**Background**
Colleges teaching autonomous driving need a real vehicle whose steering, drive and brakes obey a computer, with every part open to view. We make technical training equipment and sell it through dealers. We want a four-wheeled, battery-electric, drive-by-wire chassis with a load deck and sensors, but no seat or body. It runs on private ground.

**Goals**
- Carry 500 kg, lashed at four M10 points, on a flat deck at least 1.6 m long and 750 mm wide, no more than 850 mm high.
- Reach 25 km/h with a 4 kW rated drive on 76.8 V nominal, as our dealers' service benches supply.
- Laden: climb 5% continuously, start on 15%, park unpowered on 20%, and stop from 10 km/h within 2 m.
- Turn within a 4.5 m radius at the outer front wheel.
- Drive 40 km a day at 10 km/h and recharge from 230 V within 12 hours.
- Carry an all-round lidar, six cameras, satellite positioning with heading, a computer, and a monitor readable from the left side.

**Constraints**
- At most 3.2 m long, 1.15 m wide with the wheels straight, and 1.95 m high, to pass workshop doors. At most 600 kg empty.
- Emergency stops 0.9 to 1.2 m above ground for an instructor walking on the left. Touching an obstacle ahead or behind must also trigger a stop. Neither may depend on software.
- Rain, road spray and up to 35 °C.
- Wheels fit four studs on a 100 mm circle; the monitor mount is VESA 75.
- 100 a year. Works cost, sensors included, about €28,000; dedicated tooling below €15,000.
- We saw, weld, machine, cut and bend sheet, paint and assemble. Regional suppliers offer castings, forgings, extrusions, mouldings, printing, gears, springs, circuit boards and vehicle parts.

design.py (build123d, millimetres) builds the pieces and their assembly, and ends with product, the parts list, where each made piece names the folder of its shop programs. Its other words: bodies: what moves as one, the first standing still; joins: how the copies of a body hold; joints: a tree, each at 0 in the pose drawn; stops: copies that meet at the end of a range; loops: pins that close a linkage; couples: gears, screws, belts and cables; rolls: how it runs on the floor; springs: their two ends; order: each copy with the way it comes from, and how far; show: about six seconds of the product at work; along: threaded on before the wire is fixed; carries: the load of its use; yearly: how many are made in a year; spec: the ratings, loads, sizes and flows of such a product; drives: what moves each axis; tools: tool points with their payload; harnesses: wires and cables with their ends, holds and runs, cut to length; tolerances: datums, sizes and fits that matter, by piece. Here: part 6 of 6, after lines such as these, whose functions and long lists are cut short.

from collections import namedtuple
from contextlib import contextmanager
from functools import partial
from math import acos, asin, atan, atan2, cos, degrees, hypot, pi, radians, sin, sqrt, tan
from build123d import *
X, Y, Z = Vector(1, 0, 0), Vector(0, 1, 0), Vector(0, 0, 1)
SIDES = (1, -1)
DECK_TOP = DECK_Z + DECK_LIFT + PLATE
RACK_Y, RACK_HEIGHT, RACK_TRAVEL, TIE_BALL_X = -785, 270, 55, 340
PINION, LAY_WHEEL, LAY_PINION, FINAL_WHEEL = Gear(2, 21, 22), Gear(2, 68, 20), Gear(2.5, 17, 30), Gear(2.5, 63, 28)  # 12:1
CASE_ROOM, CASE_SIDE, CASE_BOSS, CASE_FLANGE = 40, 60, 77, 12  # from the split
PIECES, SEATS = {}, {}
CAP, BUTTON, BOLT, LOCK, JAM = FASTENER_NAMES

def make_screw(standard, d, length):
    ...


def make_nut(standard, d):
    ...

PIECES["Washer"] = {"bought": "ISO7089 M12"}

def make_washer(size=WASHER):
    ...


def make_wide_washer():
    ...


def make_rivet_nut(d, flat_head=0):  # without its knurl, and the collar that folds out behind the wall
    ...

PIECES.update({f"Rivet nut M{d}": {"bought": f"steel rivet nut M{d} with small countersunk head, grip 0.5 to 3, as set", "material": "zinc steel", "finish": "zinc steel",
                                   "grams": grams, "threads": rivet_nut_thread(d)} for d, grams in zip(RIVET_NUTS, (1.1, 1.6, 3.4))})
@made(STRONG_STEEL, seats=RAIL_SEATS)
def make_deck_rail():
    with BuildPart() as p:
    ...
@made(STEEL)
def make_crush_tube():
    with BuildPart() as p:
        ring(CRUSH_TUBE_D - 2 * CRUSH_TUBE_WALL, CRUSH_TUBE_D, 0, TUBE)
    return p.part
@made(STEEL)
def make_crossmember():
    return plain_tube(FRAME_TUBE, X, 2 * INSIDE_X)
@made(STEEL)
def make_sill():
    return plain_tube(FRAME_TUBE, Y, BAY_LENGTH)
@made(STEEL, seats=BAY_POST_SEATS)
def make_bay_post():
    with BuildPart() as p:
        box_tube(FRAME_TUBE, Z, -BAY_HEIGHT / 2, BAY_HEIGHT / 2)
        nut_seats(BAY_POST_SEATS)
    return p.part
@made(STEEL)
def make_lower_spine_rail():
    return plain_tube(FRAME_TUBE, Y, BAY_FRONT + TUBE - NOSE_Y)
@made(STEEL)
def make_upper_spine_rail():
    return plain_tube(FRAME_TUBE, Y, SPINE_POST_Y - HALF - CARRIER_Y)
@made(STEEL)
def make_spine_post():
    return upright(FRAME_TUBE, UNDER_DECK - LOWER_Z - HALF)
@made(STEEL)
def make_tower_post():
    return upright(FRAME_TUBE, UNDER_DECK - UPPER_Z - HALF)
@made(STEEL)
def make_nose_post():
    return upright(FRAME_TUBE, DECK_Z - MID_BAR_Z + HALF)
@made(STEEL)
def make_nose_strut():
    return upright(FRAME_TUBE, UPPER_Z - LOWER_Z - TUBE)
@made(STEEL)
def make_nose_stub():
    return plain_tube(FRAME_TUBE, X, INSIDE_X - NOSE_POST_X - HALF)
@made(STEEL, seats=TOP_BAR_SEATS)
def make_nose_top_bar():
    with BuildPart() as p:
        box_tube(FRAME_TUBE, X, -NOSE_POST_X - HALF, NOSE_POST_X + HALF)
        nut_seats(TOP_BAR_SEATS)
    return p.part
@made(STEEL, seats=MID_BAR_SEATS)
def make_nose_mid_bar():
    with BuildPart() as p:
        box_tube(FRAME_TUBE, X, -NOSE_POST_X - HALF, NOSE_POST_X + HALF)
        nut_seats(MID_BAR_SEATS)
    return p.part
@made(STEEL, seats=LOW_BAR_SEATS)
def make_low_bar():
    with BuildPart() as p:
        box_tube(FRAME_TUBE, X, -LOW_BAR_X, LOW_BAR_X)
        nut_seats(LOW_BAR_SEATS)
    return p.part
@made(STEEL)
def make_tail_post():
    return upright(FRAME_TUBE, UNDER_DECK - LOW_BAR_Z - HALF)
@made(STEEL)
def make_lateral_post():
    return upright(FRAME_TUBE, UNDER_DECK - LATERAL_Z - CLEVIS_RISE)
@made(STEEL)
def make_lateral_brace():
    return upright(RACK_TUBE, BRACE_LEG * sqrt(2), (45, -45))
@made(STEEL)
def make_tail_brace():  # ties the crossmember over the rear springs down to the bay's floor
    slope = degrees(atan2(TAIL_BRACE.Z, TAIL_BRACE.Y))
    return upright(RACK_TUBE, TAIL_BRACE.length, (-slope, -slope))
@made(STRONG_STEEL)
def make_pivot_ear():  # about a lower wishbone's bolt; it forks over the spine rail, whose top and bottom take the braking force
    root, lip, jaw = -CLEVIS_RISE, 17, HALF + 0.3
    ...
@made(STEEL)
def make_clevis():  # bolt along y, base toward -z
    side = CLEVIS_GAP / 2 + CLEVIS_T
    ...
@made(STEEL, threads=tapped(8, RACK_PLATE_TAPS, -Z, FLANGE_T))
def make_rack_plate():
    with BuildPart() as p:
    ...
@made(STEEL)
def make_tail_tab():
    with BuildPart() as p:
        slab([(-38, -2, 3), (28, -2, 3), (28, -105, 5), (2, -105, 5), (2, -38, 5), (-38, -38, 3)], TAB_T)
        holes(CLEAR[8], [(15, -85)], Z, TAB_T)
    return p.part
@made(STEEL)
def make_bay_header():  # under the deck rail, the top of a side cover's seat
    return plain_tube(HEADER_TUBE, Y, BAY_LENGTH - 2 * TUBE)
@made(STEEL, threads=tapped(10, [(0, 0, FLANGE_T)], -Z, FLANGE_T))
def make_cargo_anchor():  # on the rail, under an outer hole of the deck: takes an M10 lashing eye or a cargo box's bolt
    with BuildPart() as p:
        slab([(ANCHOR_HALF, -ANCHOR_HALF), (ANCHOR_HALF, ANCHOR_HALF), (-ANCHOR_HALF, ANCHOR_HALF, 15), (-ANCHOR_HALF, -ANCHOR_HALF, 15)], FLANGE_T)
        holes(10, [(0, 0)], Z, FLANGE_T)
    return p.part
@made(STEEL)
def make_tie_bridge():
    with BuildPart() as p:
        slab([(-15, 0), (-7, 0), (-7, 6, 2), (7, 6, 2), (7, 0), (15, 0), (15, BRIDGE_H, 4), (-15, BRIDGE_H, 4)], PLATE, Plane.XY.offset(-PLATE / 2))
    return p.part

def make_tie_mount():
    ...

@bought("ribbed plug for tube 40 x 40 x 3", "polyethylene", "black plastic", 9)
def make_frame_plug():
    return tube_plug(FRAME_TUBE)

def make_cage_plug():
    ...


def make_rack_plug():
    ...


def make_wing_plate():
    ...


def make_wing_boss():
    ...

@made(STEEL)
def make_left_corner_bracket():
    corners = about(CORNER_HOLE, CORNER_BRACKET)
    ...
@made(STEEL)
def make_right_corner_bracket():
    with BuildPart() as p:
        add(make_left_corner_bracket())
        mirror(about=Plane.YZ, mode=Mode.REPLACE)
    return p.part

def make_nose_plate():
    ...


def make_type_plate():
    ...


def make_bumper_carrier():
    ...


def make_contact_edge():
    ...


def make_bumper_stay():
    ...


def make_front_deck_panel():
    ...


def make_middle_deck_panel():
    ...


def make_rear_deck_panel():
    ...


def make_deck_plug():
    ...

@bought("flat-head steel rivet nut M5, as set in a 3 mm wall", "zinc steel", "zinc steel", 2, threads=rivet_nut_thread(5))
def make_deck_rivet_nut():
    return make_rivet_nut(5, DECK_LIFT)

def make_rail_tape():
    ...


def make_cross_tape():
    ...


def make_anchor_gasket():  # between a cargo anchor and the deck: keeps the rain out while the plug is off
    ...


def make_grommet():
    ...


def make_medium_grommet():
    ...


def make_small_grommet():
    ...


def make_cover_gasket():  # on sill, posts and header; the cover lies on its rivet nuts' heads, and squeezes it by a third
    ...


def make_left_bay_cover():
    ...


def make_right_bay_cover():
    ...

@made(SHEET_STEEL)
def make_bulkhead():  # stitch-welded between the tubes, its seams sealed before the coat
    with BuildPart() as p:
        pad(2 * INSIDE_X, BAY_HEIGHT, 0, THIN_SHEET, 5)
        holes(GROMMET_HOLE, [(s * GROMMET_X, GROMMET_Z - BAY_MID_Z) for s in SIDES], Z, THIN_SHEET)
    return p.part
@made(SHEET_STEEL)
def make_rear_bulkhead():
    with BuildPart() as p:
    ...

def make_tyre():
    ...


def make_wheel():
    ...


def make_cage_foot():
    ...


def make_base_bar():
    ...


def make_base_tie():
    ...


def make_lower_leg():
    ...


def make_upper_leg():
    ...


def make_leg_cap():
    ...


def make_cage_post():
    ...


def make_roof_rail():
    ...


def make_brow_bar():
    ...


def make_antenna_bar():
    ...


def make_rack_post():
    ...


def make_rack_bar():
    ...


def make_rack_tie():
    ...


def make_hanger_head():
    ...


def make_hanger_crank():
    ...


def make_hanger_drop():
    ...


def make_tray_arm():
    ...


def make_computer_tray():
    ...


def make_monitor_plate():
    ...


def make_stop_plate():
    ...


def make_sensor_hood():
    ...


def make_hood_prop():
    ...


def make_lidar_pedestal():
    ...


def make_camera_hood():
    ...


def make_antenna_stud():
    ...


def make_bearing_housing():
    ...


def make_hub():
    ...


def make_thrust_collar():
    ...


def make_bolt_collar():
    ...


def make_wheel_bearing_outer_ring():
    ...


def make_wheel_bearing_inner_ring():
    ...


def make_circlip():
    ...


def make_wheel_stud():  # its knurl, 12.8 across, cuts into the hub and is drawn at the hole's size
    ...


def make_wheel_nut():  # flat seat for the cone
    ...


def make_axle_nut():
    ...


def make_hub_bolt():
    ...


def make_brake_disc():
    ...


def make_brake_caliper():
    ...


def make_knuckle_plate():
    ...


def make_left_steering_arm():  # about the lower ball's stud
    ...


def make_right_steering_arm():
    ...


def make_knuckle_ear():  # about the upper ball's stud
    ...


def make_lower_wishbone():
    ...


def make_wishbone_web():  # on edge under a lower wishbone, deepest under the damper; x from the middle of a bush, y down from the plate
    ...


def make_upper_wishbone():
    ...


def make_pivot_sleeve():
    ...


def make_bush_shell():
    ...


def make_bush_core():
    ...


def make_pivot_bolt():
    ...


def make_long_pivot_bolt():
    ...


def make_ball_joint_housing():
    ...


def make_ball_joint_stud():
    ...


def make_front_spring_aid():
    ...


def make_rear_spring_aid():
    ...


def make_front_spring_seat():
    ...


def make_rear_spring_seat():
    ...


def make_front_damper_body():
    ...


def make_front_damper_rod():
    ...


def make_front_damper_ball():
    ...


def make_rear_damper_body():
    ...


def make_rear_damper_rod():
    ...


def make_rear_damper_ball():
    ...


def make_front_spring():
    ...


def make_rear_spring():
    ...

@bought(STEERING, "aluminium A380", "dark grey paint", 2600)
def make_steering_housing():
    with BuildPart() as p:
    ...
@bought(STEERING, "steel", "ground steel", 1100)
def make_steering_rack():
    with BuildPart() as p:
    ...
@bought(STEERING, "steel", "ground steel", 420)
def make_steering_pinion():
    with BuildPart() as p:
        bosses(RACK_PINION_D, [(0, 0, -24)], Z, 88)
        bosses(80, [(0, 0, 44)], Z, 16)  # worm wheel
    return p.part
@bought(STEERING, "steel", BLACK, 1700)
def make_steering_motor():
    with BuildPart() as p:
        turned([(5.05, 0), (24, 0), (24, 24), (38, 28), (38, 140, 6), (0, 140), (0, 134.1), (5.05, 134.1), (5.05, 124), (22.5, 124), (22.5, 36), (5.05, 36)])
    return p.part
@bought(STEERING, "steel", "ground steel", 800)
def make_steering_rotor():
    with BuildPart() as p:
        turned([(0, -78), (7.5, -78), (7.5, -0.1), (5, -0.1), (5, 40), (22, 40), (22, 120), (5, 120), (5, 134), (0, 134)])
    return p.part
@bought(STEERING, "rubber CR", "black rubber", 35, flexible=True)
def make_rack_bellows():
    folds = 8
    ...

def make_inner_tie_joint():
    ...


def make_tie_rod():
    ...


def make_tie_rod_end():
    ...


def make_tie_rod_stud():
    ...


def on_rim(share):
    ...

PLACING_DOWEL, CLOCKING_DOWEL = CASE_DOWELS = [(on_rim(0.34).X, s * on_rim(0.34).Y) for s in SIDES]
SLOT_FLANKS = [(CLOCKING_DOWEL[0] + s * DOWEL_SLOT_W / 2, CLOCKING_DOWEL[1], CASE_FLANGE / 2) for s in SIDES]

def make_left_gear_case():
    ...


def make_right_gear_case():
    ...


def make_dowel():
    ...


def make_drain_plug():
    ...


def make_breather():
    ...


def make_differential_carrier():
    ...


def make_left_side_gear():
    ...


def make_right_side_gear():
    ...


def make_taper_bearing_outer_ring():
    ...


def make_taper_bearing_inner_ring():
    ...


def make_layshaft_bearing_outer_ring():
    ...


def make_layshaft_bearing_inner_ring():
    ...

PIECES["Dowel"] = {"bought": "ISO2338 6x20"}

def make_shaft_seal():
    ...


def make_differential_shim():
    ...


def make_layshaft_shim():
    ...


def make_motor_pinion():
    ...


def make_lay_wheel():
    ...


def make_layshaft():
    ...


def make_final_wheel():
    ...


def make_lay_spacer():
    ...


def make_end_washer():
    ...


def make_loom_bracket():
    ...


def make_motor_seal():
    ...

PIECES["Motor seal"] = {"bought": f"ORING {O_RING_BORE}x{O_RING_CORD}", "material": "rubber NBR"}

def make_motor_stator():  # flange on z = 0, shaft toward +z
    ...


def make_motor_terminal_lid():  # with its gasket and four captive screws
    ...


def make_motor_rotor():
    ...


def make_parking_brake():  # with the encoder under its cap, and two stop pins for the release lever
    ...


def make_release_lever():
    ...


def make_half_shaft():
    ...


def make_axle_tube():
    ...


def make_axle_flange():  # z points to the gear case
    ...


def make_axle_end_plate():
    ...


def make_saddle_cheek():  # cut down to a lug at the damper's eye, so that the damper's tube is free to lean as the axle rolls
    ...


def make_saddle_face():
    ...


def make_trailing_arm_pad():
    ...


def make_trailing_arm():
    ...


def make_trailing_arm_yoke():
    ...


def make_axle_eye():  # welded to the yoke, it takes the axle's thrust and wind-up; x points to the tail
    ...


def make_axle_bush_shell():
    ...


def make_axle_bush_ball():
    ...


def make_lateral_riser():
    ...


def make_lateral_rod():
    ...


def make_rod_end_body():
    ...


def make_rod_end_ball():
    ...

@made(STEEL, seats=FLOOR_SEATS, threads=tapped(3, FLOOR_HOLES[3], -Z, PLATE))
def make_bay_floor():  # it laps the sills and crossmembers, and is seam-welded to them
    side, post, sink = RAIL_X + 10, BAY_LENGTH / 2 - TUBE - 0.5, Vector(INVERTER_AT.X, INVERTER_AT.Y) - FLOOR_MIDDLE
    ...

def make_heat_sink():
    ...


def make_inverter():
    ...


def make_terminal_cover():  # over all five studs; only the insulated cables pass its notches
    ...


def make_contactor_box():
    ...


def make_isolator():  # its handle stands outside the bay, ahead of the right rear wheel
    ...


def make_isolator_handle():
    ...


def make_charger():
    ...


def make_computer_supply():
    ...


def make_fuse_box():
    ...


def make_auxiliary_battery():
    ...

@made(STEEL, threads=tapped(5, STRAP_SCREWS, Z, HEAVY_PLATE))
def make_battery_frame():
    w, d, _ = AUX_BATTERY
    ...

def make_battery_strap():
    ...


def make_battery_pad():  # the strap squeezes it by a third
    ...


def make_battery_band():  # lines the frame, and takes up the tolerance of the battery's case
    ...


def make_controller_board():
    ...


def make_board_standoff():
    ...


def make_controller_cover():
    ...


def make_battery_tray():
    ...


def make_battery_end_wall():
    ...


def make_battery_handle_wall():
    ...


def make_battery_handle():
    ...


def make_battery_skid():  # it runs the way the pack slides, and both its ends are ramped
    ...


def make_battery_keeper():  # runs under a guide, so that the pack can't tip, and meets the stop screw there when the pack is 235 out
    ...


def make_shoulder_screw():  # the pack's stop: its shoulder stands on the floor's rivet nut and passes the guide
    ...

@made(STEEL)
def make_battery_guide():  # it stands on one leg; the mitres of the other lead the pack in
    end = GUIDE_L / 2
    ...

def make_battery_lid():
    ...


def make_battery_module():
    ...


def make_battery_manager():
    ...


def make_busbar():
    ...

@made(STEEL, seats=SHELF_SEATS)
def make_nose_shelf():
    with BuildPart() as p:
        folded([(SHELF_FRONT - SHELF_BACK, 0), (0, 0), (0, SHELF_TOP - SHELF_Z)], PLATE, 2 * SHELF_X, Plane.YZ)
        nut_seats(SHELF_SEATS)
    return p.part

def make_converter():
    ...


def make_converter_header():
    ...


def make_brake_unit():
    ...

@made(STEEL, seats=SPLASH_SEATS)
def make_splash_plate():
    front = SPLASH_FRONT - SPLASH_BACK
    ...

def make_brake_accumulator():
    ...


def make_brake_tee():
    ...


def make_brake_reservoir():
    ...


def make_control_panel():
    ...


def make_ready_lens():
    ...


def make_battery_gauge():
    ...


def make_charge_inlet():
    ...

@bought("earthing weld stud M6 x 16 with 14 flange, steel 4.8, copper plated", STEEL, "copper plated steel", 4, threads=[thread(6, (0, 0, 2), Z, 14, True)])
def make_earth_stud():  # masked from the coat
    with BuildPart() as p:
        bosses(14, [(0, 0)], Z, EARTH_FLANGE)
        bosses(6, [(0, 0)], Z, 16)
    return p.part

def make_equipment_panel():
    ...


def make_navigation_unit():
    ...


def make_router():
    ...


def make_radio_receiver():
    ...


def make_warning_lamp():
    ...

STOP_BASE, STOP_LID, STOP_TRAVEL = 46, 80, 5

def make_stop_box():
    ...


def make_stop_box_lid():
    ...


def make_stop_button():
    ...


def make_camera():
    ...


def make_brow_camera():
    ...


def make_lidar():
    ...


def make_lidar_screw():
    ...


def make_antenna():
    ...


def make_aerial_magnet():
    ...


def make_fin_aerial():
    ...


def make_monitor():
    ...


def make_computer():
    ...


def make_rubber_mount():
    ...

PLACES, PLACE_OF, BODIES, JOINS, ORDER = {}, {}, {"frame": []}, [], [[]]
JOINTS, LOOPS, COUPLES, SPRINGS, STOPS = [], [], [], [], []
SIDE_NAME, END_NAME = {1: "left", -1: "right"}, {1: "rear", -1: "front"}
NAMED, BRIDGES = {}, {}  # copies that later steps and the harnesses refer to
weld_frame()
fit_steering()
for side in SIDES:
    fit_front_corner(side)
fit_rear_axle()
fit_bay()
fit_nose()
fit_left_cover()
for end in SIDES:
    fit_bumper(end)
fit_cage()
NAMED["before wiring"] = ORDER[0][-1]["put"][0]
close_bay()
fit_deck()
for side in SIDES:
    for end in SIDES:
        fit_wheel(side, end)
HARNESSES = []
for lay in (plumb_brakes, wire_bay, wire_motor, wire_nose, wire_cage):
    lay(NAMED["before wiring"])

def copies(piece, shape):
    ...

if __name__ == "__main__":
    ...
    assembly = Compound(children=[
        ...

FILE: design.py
        *copies("Inner tie joint", make_inner_tie_joint()),  # Inner tie joint
        *copies("Tie rod", make_tie_rod()),  # Tie rod
        *copies("Tie rod end", make_tie_rod_end()),  # Tie rod end
        *copies("Tie rod stud", make_tie_rod_stud()),  # Tie rod stud
        *copies("Front damper body", make_front_damper_body()),  # Front damper body
        *copies("Front damper rod", make_front_damper_rod()),  # Front damper rod
        *copies("Front spring aid", make_front_spring_aid()),  # Front spring aid
        *copies("Front damper ball", make_front_damper_ball()),  # Front damper ball
        *copies("Front spring", make_front_spring()),  # Front spring
        *copies("Front spring seat", make_front_spring_seat()),  # Front spring seat
        *copies("Pivot bolt", make_pivot_bolt()),  # Pivot bolt
        *copies("Washer", make_washer()),  # Washer
        *copies("Lower wishbone", make_lower_wishbone()),  # Lower wishbone
        *copies("Pivot sleeve", make_pivot_sleeve()),  # Pivot sleeve
        *copies("Wishbone web", make_wishbone_web()),  # Wishbone web
        *copies("Bush shell", make_bush_shell()),  # Bush shell
        *copies("Bush core", make_bush_core()),  # Bush core
        *copies("Ball joint housing", make_ball_joint_housing()),  # Ball joint housing
        *copies("Ball joint stud", make_ball_joint_stud()),  # Ball joint stud
        *copies("Knuckle plate", make_knuckle_plate()),  # Knuckle plate
        *copies("Left steering arm", make_left_steering_arm()),  # Left steering arm
        *copies("Knuckle ear", make_knuckle_ear()),  # Knuckle ear
        *copies("Bearing housing", make_bearing_housing()),  # Bearing housing
        *copies("Wheel bearing outer ring", make_wheel_bearing_outer_ring()),  # Wheel bearing outer ring
        *copies("Wheel bearing inner ring", make_wheel_bearing_inner_ring()),  # Wheel bearing inner ring
        *copies("Circlip", make_circlip()),  # Circlip
        *copies("Hub", make_hub()),  # Hub
        *copies("Wheel stud", make_wheel_stud()),  # Wheel stud
        *copies("Bolt collar", make_bolt_collar()),  # Bolt collar
        *copies("Hub bolt", make_hub_bolt()),  # Hub bolt
        *copies("Axle nut", make_axle_nut()),  # Axle nut
        *copies("Brake disc", make_brake_disc()),  # Brake disc
        *copies("Brake caliper", make_brake_caliper()),  # Brake caliper
        *copies("Long pivot bolt", make_long_pivot_bolt()),  # Long pivot bolt
        *copies("Upper wishbone", make_upper_wishbone()),  # Upper wishbone
        *copies("Right steering arm", make_right_steering_arm()),  # Right steering arm
        *copies("Rear damper body", make_rear_damper_body()),  # Rear damper body
        *copies("Rear damper rod", make_rear_damper_rod()),  # Rear damper rod
        *copies("Rear spring aid", make_rear_spring_aid()),  # Rear spring aid
        *copies("Rear damper ball", make_rear_damper_ball()),  # Rear damper ball
        *copies("Rear spring", make_rear_spring()),  # Rear spring
        *copies("Rear spring seat", make_rear_spring_seat()),  # Rear spring seat
        *copies("Right gear case", make_right_gear_case()),  # Right gear case
        *copies("Taper bearing outer ring", make_taper_bearing_outer_ring()),  # Taper bearing outer ring
        *copies("Shaft seal", make_shaft_seal()),  # Shaft seal
        *copies("Layshaft", make_layshaft()),  # Layshaft
        *copies("Lay wheel", make_lay_wheel()),  # Lay wheel
        *copies("Lay spacer", make_lay_spacer()),  # Lay spacer
        *copies("Layshaft shim", make_layshaft_shim()),  # Layshaft shim
        *copies("Layshaft bearing outer ring", make_layshaft_bearing_outer_ring()),  # Layshaft bearing outer ring
        *copies("Layshaft bearing inner ring", make_layshaft_bearing_inner_ring()),  # Layshaft bearing inner ring
        *copies("Differential carrier", make_differential_carrier()),  # Differential carrier
        *copies("Left side gear", make_left_side_gear()),  # Left side gear
        *copies("Right side gear", make_right_side_gear()),  # Right side gear
        *copies("Final wheel", make_final_wheel()),  # Final wheel
        *copies("Differential shim", make_differential_shim()),  # Differential shim
        *copies("Taper bearing inner ring", make_taper_bearing_inner_ring()),  # Taper bearing inner ring
        *copies("Dowel", make_dowel()),  # Dowel
        *copies("Left gear case", make_left_gear_case()),  # Left gear case
        *copies("Breather", make_breather()),  # Breather
        *copies("Drain plug", make_drain_plug()),  # Drain plug
        *copies("Motor stator", make_motor_stator()),  # Motor stator
        *copies("Motor rotor", make_motor_rotor()),  # Motor rotor
        *copies("Motor terminal lid", make_motor_terminal_lid()),  # Motor terminal lid
        *copies("Parking brake", make_parking_brake()),  # Parking brake
        *copies("Release lever", make_release_lever()),  # Release lever
        *copies("Motor seal", make_motor_seal()),  # Motor seal
        *copies("Motor pinion", make_motor_pinion()),  # Motor pinion
        *copies("End washer", make_end_washer()),  # End washer
        *copies("Loom bracket", make_loom_bracket()),  # Loom bracket
        *copies("Axle tube", make_axle_tube()),  # Axle tube
        *copies("Saddle cheek", make_saddle_cheek()),  # Saddle cheek
        *copies("Saddle face", make_saddle_face()),  # Saddle face
        *copies("Axle flange", make_axle_flange()),  # Axle flange
        *copies("Axle end plate", make_axle_end_plate()),  # Axle end plate
        *copies("Half shaft", make_half_shaft()),  # Half shaft
        *copies("Thrust collar", make_thrust_collar()),  # Thrust collar
        *copies("Trailing arm yoke", make_trailing_arm_yoke()),  # Trailing arm yoke
        *copies("Trailing arm", make_trailing_arm()),  # Trailing arm
        *copies("Trailing arm pad", make_trailing_arm_pad()),  # Trailing arm pad
        *copies("Lateral riser", make_lateral_riser()),  # Lateral riser
        *copies("Axle eye", make_axle_eye()),  # Axle eye
        *copies("Axle bush shell", make_axle_bush_shell()),  # Axle bush shell
        *copies("Axle bush ball", make_axle_bush_ball()),  # Axle bush ball
        *copies("Brake tee", make_brake_tee()),  # Brake tee
        *copies("Lateral rod", make_lateral_rod()),  # Lateral rod
        *copies("Rod end body", make_rod_end_body()),  # Rod end body
        *copies("Rod end ball", make_rod_end_ball()),  # Rod end ball
        *copies("Heat sink", make_heat_sink()),  # Heat sink
        *copies("Inverter", make_inverter()),  # Inverter
        *copies("Isolator", make_isolator()),  # Isolator
        *copies("Isolator handle", make_isolator_handle()),  # Isolator handle
        *copies("Contactor box", make_contactor_box()),  # Contactor box
        *copies("Charger", make_charger()),  # Charger
        *copies("Computer supply", make_computer_supply()),  # Computer supply
        *copies("Fuse box", make_fuse_box()),  # Fuse box
        *copies("Battery band", make_battery_band()),  # Battery band
        *copies("Auxiliary battery", make_auxiliary_battery()),  # Auxiliary battery
        *copies("Battery strap", make_battery_strap()),  # Battery strap
        *copies("Battery pad", make_battery_pad()),  # Battery pad
        *copies("Board standoff", make_board_standoff()),  # Board standoff
        *copies("Controller board", make_controller_board()),  # Controller board
        *copies("Controller cover", make_controller_cover()),  # Controller cover
        *copies("Battery tray", make_battery_tray()),  # Battery tray
        *copies("Battery end wall", make_battery_end_wall()),  # Battery end wall
        *copies("Battery keeper", make_battery_keeper()),  # Battery keeper
        *copies("Battery handle wall", make_battery_handle_wall()),  # Battery handle wall
        *copies("Battery skid", make_battery_skid()),  # Battery skid
        *copies("Battery handle", make_battery_handle()),  # Battery handle
        *copies("Battery module", make_battery_module()),  # Battery module
        *copies("Battery manager", make_battery_manager()),  # Battery manager
        *copies("Busbar", make_busbar()),  # Busbar
        *copies("Battery lid", make_battery_lid()),  # Battery lid
        *copies("Shoulder screw", make_shoulder_screw()),  # Shoulder screw
        *copies("Brake accumulator", make_brake_accumulator()),  # Brake accumulator
        *copies("Brake unit", make_brake_unit()),  # Brake unit
        *copies("Converter", make_converter()),  # Converter
        *copies("Converter header", make_converter_header()),  # Converter header
        *copies("Brake reservoir", make_brake_reservoir()),  # Brake reservoir
        *copies("Wing plate", make_wing_plate()),  # Wing plate
        *copies("Wing boss", make_wing_boss()),  # Wing boss
        *copies("Nose plate", make_nose_plate()),  # Nose plate
        *copies("Type plate", make_type_plate()),  # Type plate
        *copies("Left bay cover", make_left_bay_cover()),  # Left bay cover
        *copies("Cover gasket", make_cover_gasket()),  # Cover gasket
        *copies("Control panel", make_control_panel()),  # Control panel
        *copies("Ready lens", make_ready_lens()),  # Ready lens
        *copies("Battery gauge", make_battery_gauge()),  # Battery gauge
        *copies("Charge inlet", make_charge_inlet()),  # Charge inlet
        *copies("Bumper carrier", make_bumper_carrier()),  # Bumper carrier
        *copies("Bumper stay", make_bumper_stay()),  # Bumper stay
        *copies("Contact edge", make_contact_edge()),  # Contact edge
        *copies("Cage foot", make_cage_foot()),  # Cage foot
        *copies("Base bar", make_base_bar()),  # Base bar
        *copies("Base tie", make_base_tie()),  # Base tie
        *copies("Lower leg", make_lower_leg()),  # Lower leg
        *copies("Cage post", make_cage_post()),  # Cage post
        *copies("Upper leg", make_upper_leg()),  # Upper leg
        *copies("Leg cap", make_leg_cap()),  # Leg cap
        *copies("Stop plate", make_stop_plate()),  # Stop plate
        *copies("Brow bar", make_brow_bar()),  # Brow bar
        *copies("Roof rail", make_roof_rail()),  # Roof rail
        *copies("Antenna bar", make_antenna_bar()),  # Antenna bar
        *copies("Rack post", make_rack_post()),  # Rack post
        *copies("Rack bar", make_rack_bar()),  # Rack bar
        *copies("Rack tie", make_rack_tie()),  # Rack tie
        *copies("Hanger head", make_hanger_head()),  # Hanger head
        *copies("Hanger crank", make_hanger_crank()),  # Hanger crank
        *copies("Hanger drop", make_hanger_drop()),  # Hanger drop
        *copies("Tray arm", make_tray_arm()),  # Tray arm
        *copies("Computer tray", make_computer_tray()),  # Computer tray
        *copies("Monitor plate", make_monitor_plate()),  # Monitor plate
        *copies("Rack plug", make_rack_plug()),  # Rack plug
        *copies("Cage plug", make_cage_plug()),  # Cage plug
        *copies("Wide washer", make_wide_washer()),  # Wide washer
        *copies("Hood prop", make_hood_prop()),  # Hood prop
        *copies("Sensor hood", make_sensor_hood()),  # Sensor hood
        *copies("Lidar pedestal", make_lidar_pedestal()),  # Lidar pedestal
        *copies("Lidar", make_lidar()),  # Lidar
        *copies("Lidar screw", make_lidar_screw()),  # Lidar screw
        *copies("Camera hood", make_camera_hood()),  # Camera hood
        *copies("Camera", make_camera()),  # Camera
        *copies("Aerial magnet", make_aerial_magnet()),  # Aerial magnet
        *copies("Fin aerial", make_fin_aerial()),  # Fin aerial
        *copies("Brow camera", make_brow_camera()),  # Brow camera

        *copies("Antenna stud", make_antenna_stud()),  # Antenna stud
        *copies("Antenna", make_antenna()),  # Antenna
        *copies("Stop box", make_stop_box()),  # Stop box
        *copies("Stop box lid", make_stop_box_lid()),  # Stop box lid
        *copies("Stop button", make_stop_button()),  # Stop button
        *copies("Equipment panel", make_equipment_panel()),  # Equipment panel
        *copies("Tie mount", make_tie_mount()),  # Tie mount
        *copies("Navigation unit", make_navigation_unit()),  # Navigation unit
        *copies("Router", make_router()),  # Router
        *copies("Radio receiver", make_radio_receiver()),  # Radio receiver
        *copies("Warning lamp", make_warning_lamp()),  # Warning lamp
        *copies("Monitor", make_monitor()),  # Monitor
        *copies("Computer", make_computer()),  # Computer
        *copies("Rubber mount", make_rubber_mount()),  # Rubber mount
        *copies("Terminal cover", make_terminal_cover()),  # Terminal cover
        *copies("Grommet", make_grommet()),  # Grommet
        *copies("Medium grommet", make_medium_grommet()),  # Medium grommet
        *copies("Small grommet", make_small_grommet()),  # Small grommet
        *copies("Right bay cover", make_right_bay_cover()),  # Right bay cover
        *copies("Rail tape", make_rail_tape()),  # Rail tape
        *copies("Cross tape", make_cross_tape()),  # Cross tape
        *copies("Anchor gasket", make_anchor_gasket()),  # Anchor gasket
        *copies("Front deck panel", make_front_deck_panel()),  # Front deck panel
        *copies("Middle deck panel", make_middle_deck_panel()),  # Middle deck panel
        *copies("Rear deck panel", make_rear_deck_panel()),  # Rear deck panel
        *copies("Deck plug", make_deck_plug()),  # Deck plug
        *copies("Wheel", make_wheel()),  # Wheel
        *copies("Tyre", make_tyre()),  # Tyre
        *copies("Wheel nut", make_wheel_nut()),  # Wheel nut
        *copies("Rivet nut M6", make_rivet_nut(6)),  # Rivet nut M6
        *copies("Rivet nut M5", make_rivet_nut(5)),  # Rivet nut M5
        *copies("Rivet nut M4", make_rivet_nut(4)),  # Rivet nut M4
        *copies("Cap screw M8x20", make_screw(CAP, 8, 20)),  # Cap screw M8x20
        *copies("Jam nut M12", make_nut(JAM, 12)),  # Jam nut M12
        *copies("Lock nut M12", make_nut(LOCK, 12)),  # Lock nut M12
        *copies("Cap screw M8x16", make_screw(CAP, 8, 16)),  # Cap screw M8x16
        *copies("Cap screw M8x25", make_screw(CAP, 8, 25)),  # Cap screw M8x25
        *copies("Cap screw M10x25", make_screw(CAP, 10, 25)),  # Cap screw M10x25
        *copies("Cap screw M8x30", make_screw(CAP, 8, 30)),  # Cap screw M8x30
        *copies("Cap screw M6x25", make_screw(CAP, 6, 25)),  # Cap screw M6x25
        *copies("Cap screw M6x16", make_screw(CAP, 6, 16)),  # Cap screw M6x16
        *copies("Button screw M5x16", make_screw(BUTTON, 5, 16)),  # Button screw M5x16
        *copies("Bolt M8x20", make_screw(BOLT, 8, 20)),  # Bolt M8x20
        *copies("Cap screw M10x30", make_screw(CAP, 10, 30)),  # Cap screw M10x30
        *copies("Cap screw M10x20", make_screw(CAP, 10, 20)),  # Cap screw M10x20
        *copies("Jam nut M16", make_nut(JAM, 16)),  # Jam nut M16
        *copies("Button screw M5x12", make_screw(BUTTON, 5, 12)),  # Button screw M5x12
        *copies("Button screw M5x8", make_screw(BUTTON, 5, 8)),  # Button screw M5x8
        *copies("Cap screw M3x6", make_screw(CAP, 3, 6)),  # Cap screw M3x6
        *copies("Button screw M6x12", make_screw(BUTTON, 6, 12)),  # Button screw M6x12
        *copies("Cap screw M6x12", make_screw(CAP, 6, 12)),  # Cap screw M6x12
        *copies("Button screw M4x12", make_screw(BUTTON, 4, 12)),  # Button screw M4x12
        *copies("Cap screw M6x20", make_screw(CAP, 6, 20)),  # Cap screw M6x20
        *copies("Button screw M6x16", make_screw(BUTTON, 6, 16)),  # Button screw M6x16
        *copies("Bolt M8x60", make_screw(BOLT, 8, 60)),  # Bolt M8x60
        *copies("Lock nut M8", make_nut(LOCK, 8)),  # Lock nut M8
        *copies("Button screw M4x10", make_screw(BUTTON, 4, 10)),  # Button screw M4x10
        *copies("Button screw M4x16", make_screw(BUTTON, 4, 16)),  # Button screw M4x16
        *copies("Lock nut M6", make_nut(LOCK, 6)),  # Lock nut M6
    ])

WHEELS = [f"{SIDE_NAME[s]} {END_NAME[e]} wheel" for e in SIDES for s in SIDES]
GEAR_RATIO = LAY_WHEEL.teeth / PINION.teeth * FINAL_WHEEL.teeth / LAY_PINION.teeth
PAYLOAD = 500

product = {
    "name": "Autonomous driving chassis platform",
    "yearly": 100,
    "pieces": PIECES,
    "bodies": BODIES,
    "joins": JOINS,
    "joints": JOINTS,
    "loops": LOOPS,
    "couples": COUPLES,
    "springs": SPRINGS,
    "stops": STOPS,
    "rolls": {"along": -Y, "wheels": [[wheel, NAMED["tyre", wheel]] for wheel in WHEELS], "driven_by": "left rear wheel"},
    "drives": [
        # 20 Nm at the motor up to 1900 rpm, 4 kW from there to 2750 rpm (25 km/h), 65 Nm peak, 92% through the gears.
        {"joint": "drive", "by": ["Motor stator-1", "Motor rotor-1"], "rated": 20 * GEAR_RATIO * 0.92, "peak": 65 * GEAR_RATIO * 0.92, "speed": 2750 * 6 / GEAR_RATIO, "brake": True},
        # 1.6 and 3.1 Nm at the motor, 1400 rpm, 65% through worm and rack
        {"joint": "steering", "by": ["Steering motor-1", "Steering rotor-1"], "rated": 2300, "peak": 4500, "speed": 65, "brake": False}],
    "tools": [{"on": "Middle deck panel-1", "at": [0, 0, DECK_TOP], "payload_kg": PAYLOAD}],
    "carries": [{"on": ["Front deck panel-1", "Middle deck panel-1", "Rear deck panel-1"], "newtons": PAYLOAD * 9.81}],
    # Both case halves are measured from what locates them on each other: the split face, the placing dowel, then the clocking dowel or its slot's flank
    "tolerances": {"Right gear case": {"datums": [[*on_rim(0.8)], [*PLACING_DOWEL, CASE_FLANGE / 2], [*CLOCKING_DOWEL, CASE_FLANGE / 2]]},
                   "Left gear case": {"datums": [[*on_rim(0.8)], [*PLACING_DOWEL, CASE_FLANGE / 2], SLOT_FLANKS[0]],
                                      "features": [{"at": flank, "place": 0.02} for flank in SLOT_FLANKS]}},
    "harnesses": HARNESSES,
    "order": ORDER[0],
    "show": [{"move": {"steering": RACK_TRAVEL}, "seconds": 0.9}, {"move": {"steering": -RACK_TRAVEL}, "seconds": 1.7}, {"move": {"steering": 0}, "seconds": 0.9},
             {"move": {"drive": 120}, "seconds": 1, "steady": True},
             {"move": {"drive": 180, "left front travel": 9}, "seconds": 0.5, "steady": True},
             {"move": {"drive": 240, "left front travel": 0, "right front travel": 9}, "seconds": 0.5, "steady": True},
             {"move": {"drive": 300, "right front travel": 0, "rear axle.turn": 3.5}, "seconds": 0.5, "steady": True},
             {"move": {"drive": 360, "rear axle.turn": 0}, "seconds": 0.5, "steady": True},
             {"move": {"front stop button": STOP_TRAVEL}, "seconds": 0.3}],
    "spec": {"grams": 480000, "volts": 76.8, "watts": 4000, "mates": [["Monitor plate-1", "VESA 75"], ["Hub-1", "PCD 100"]]},
}
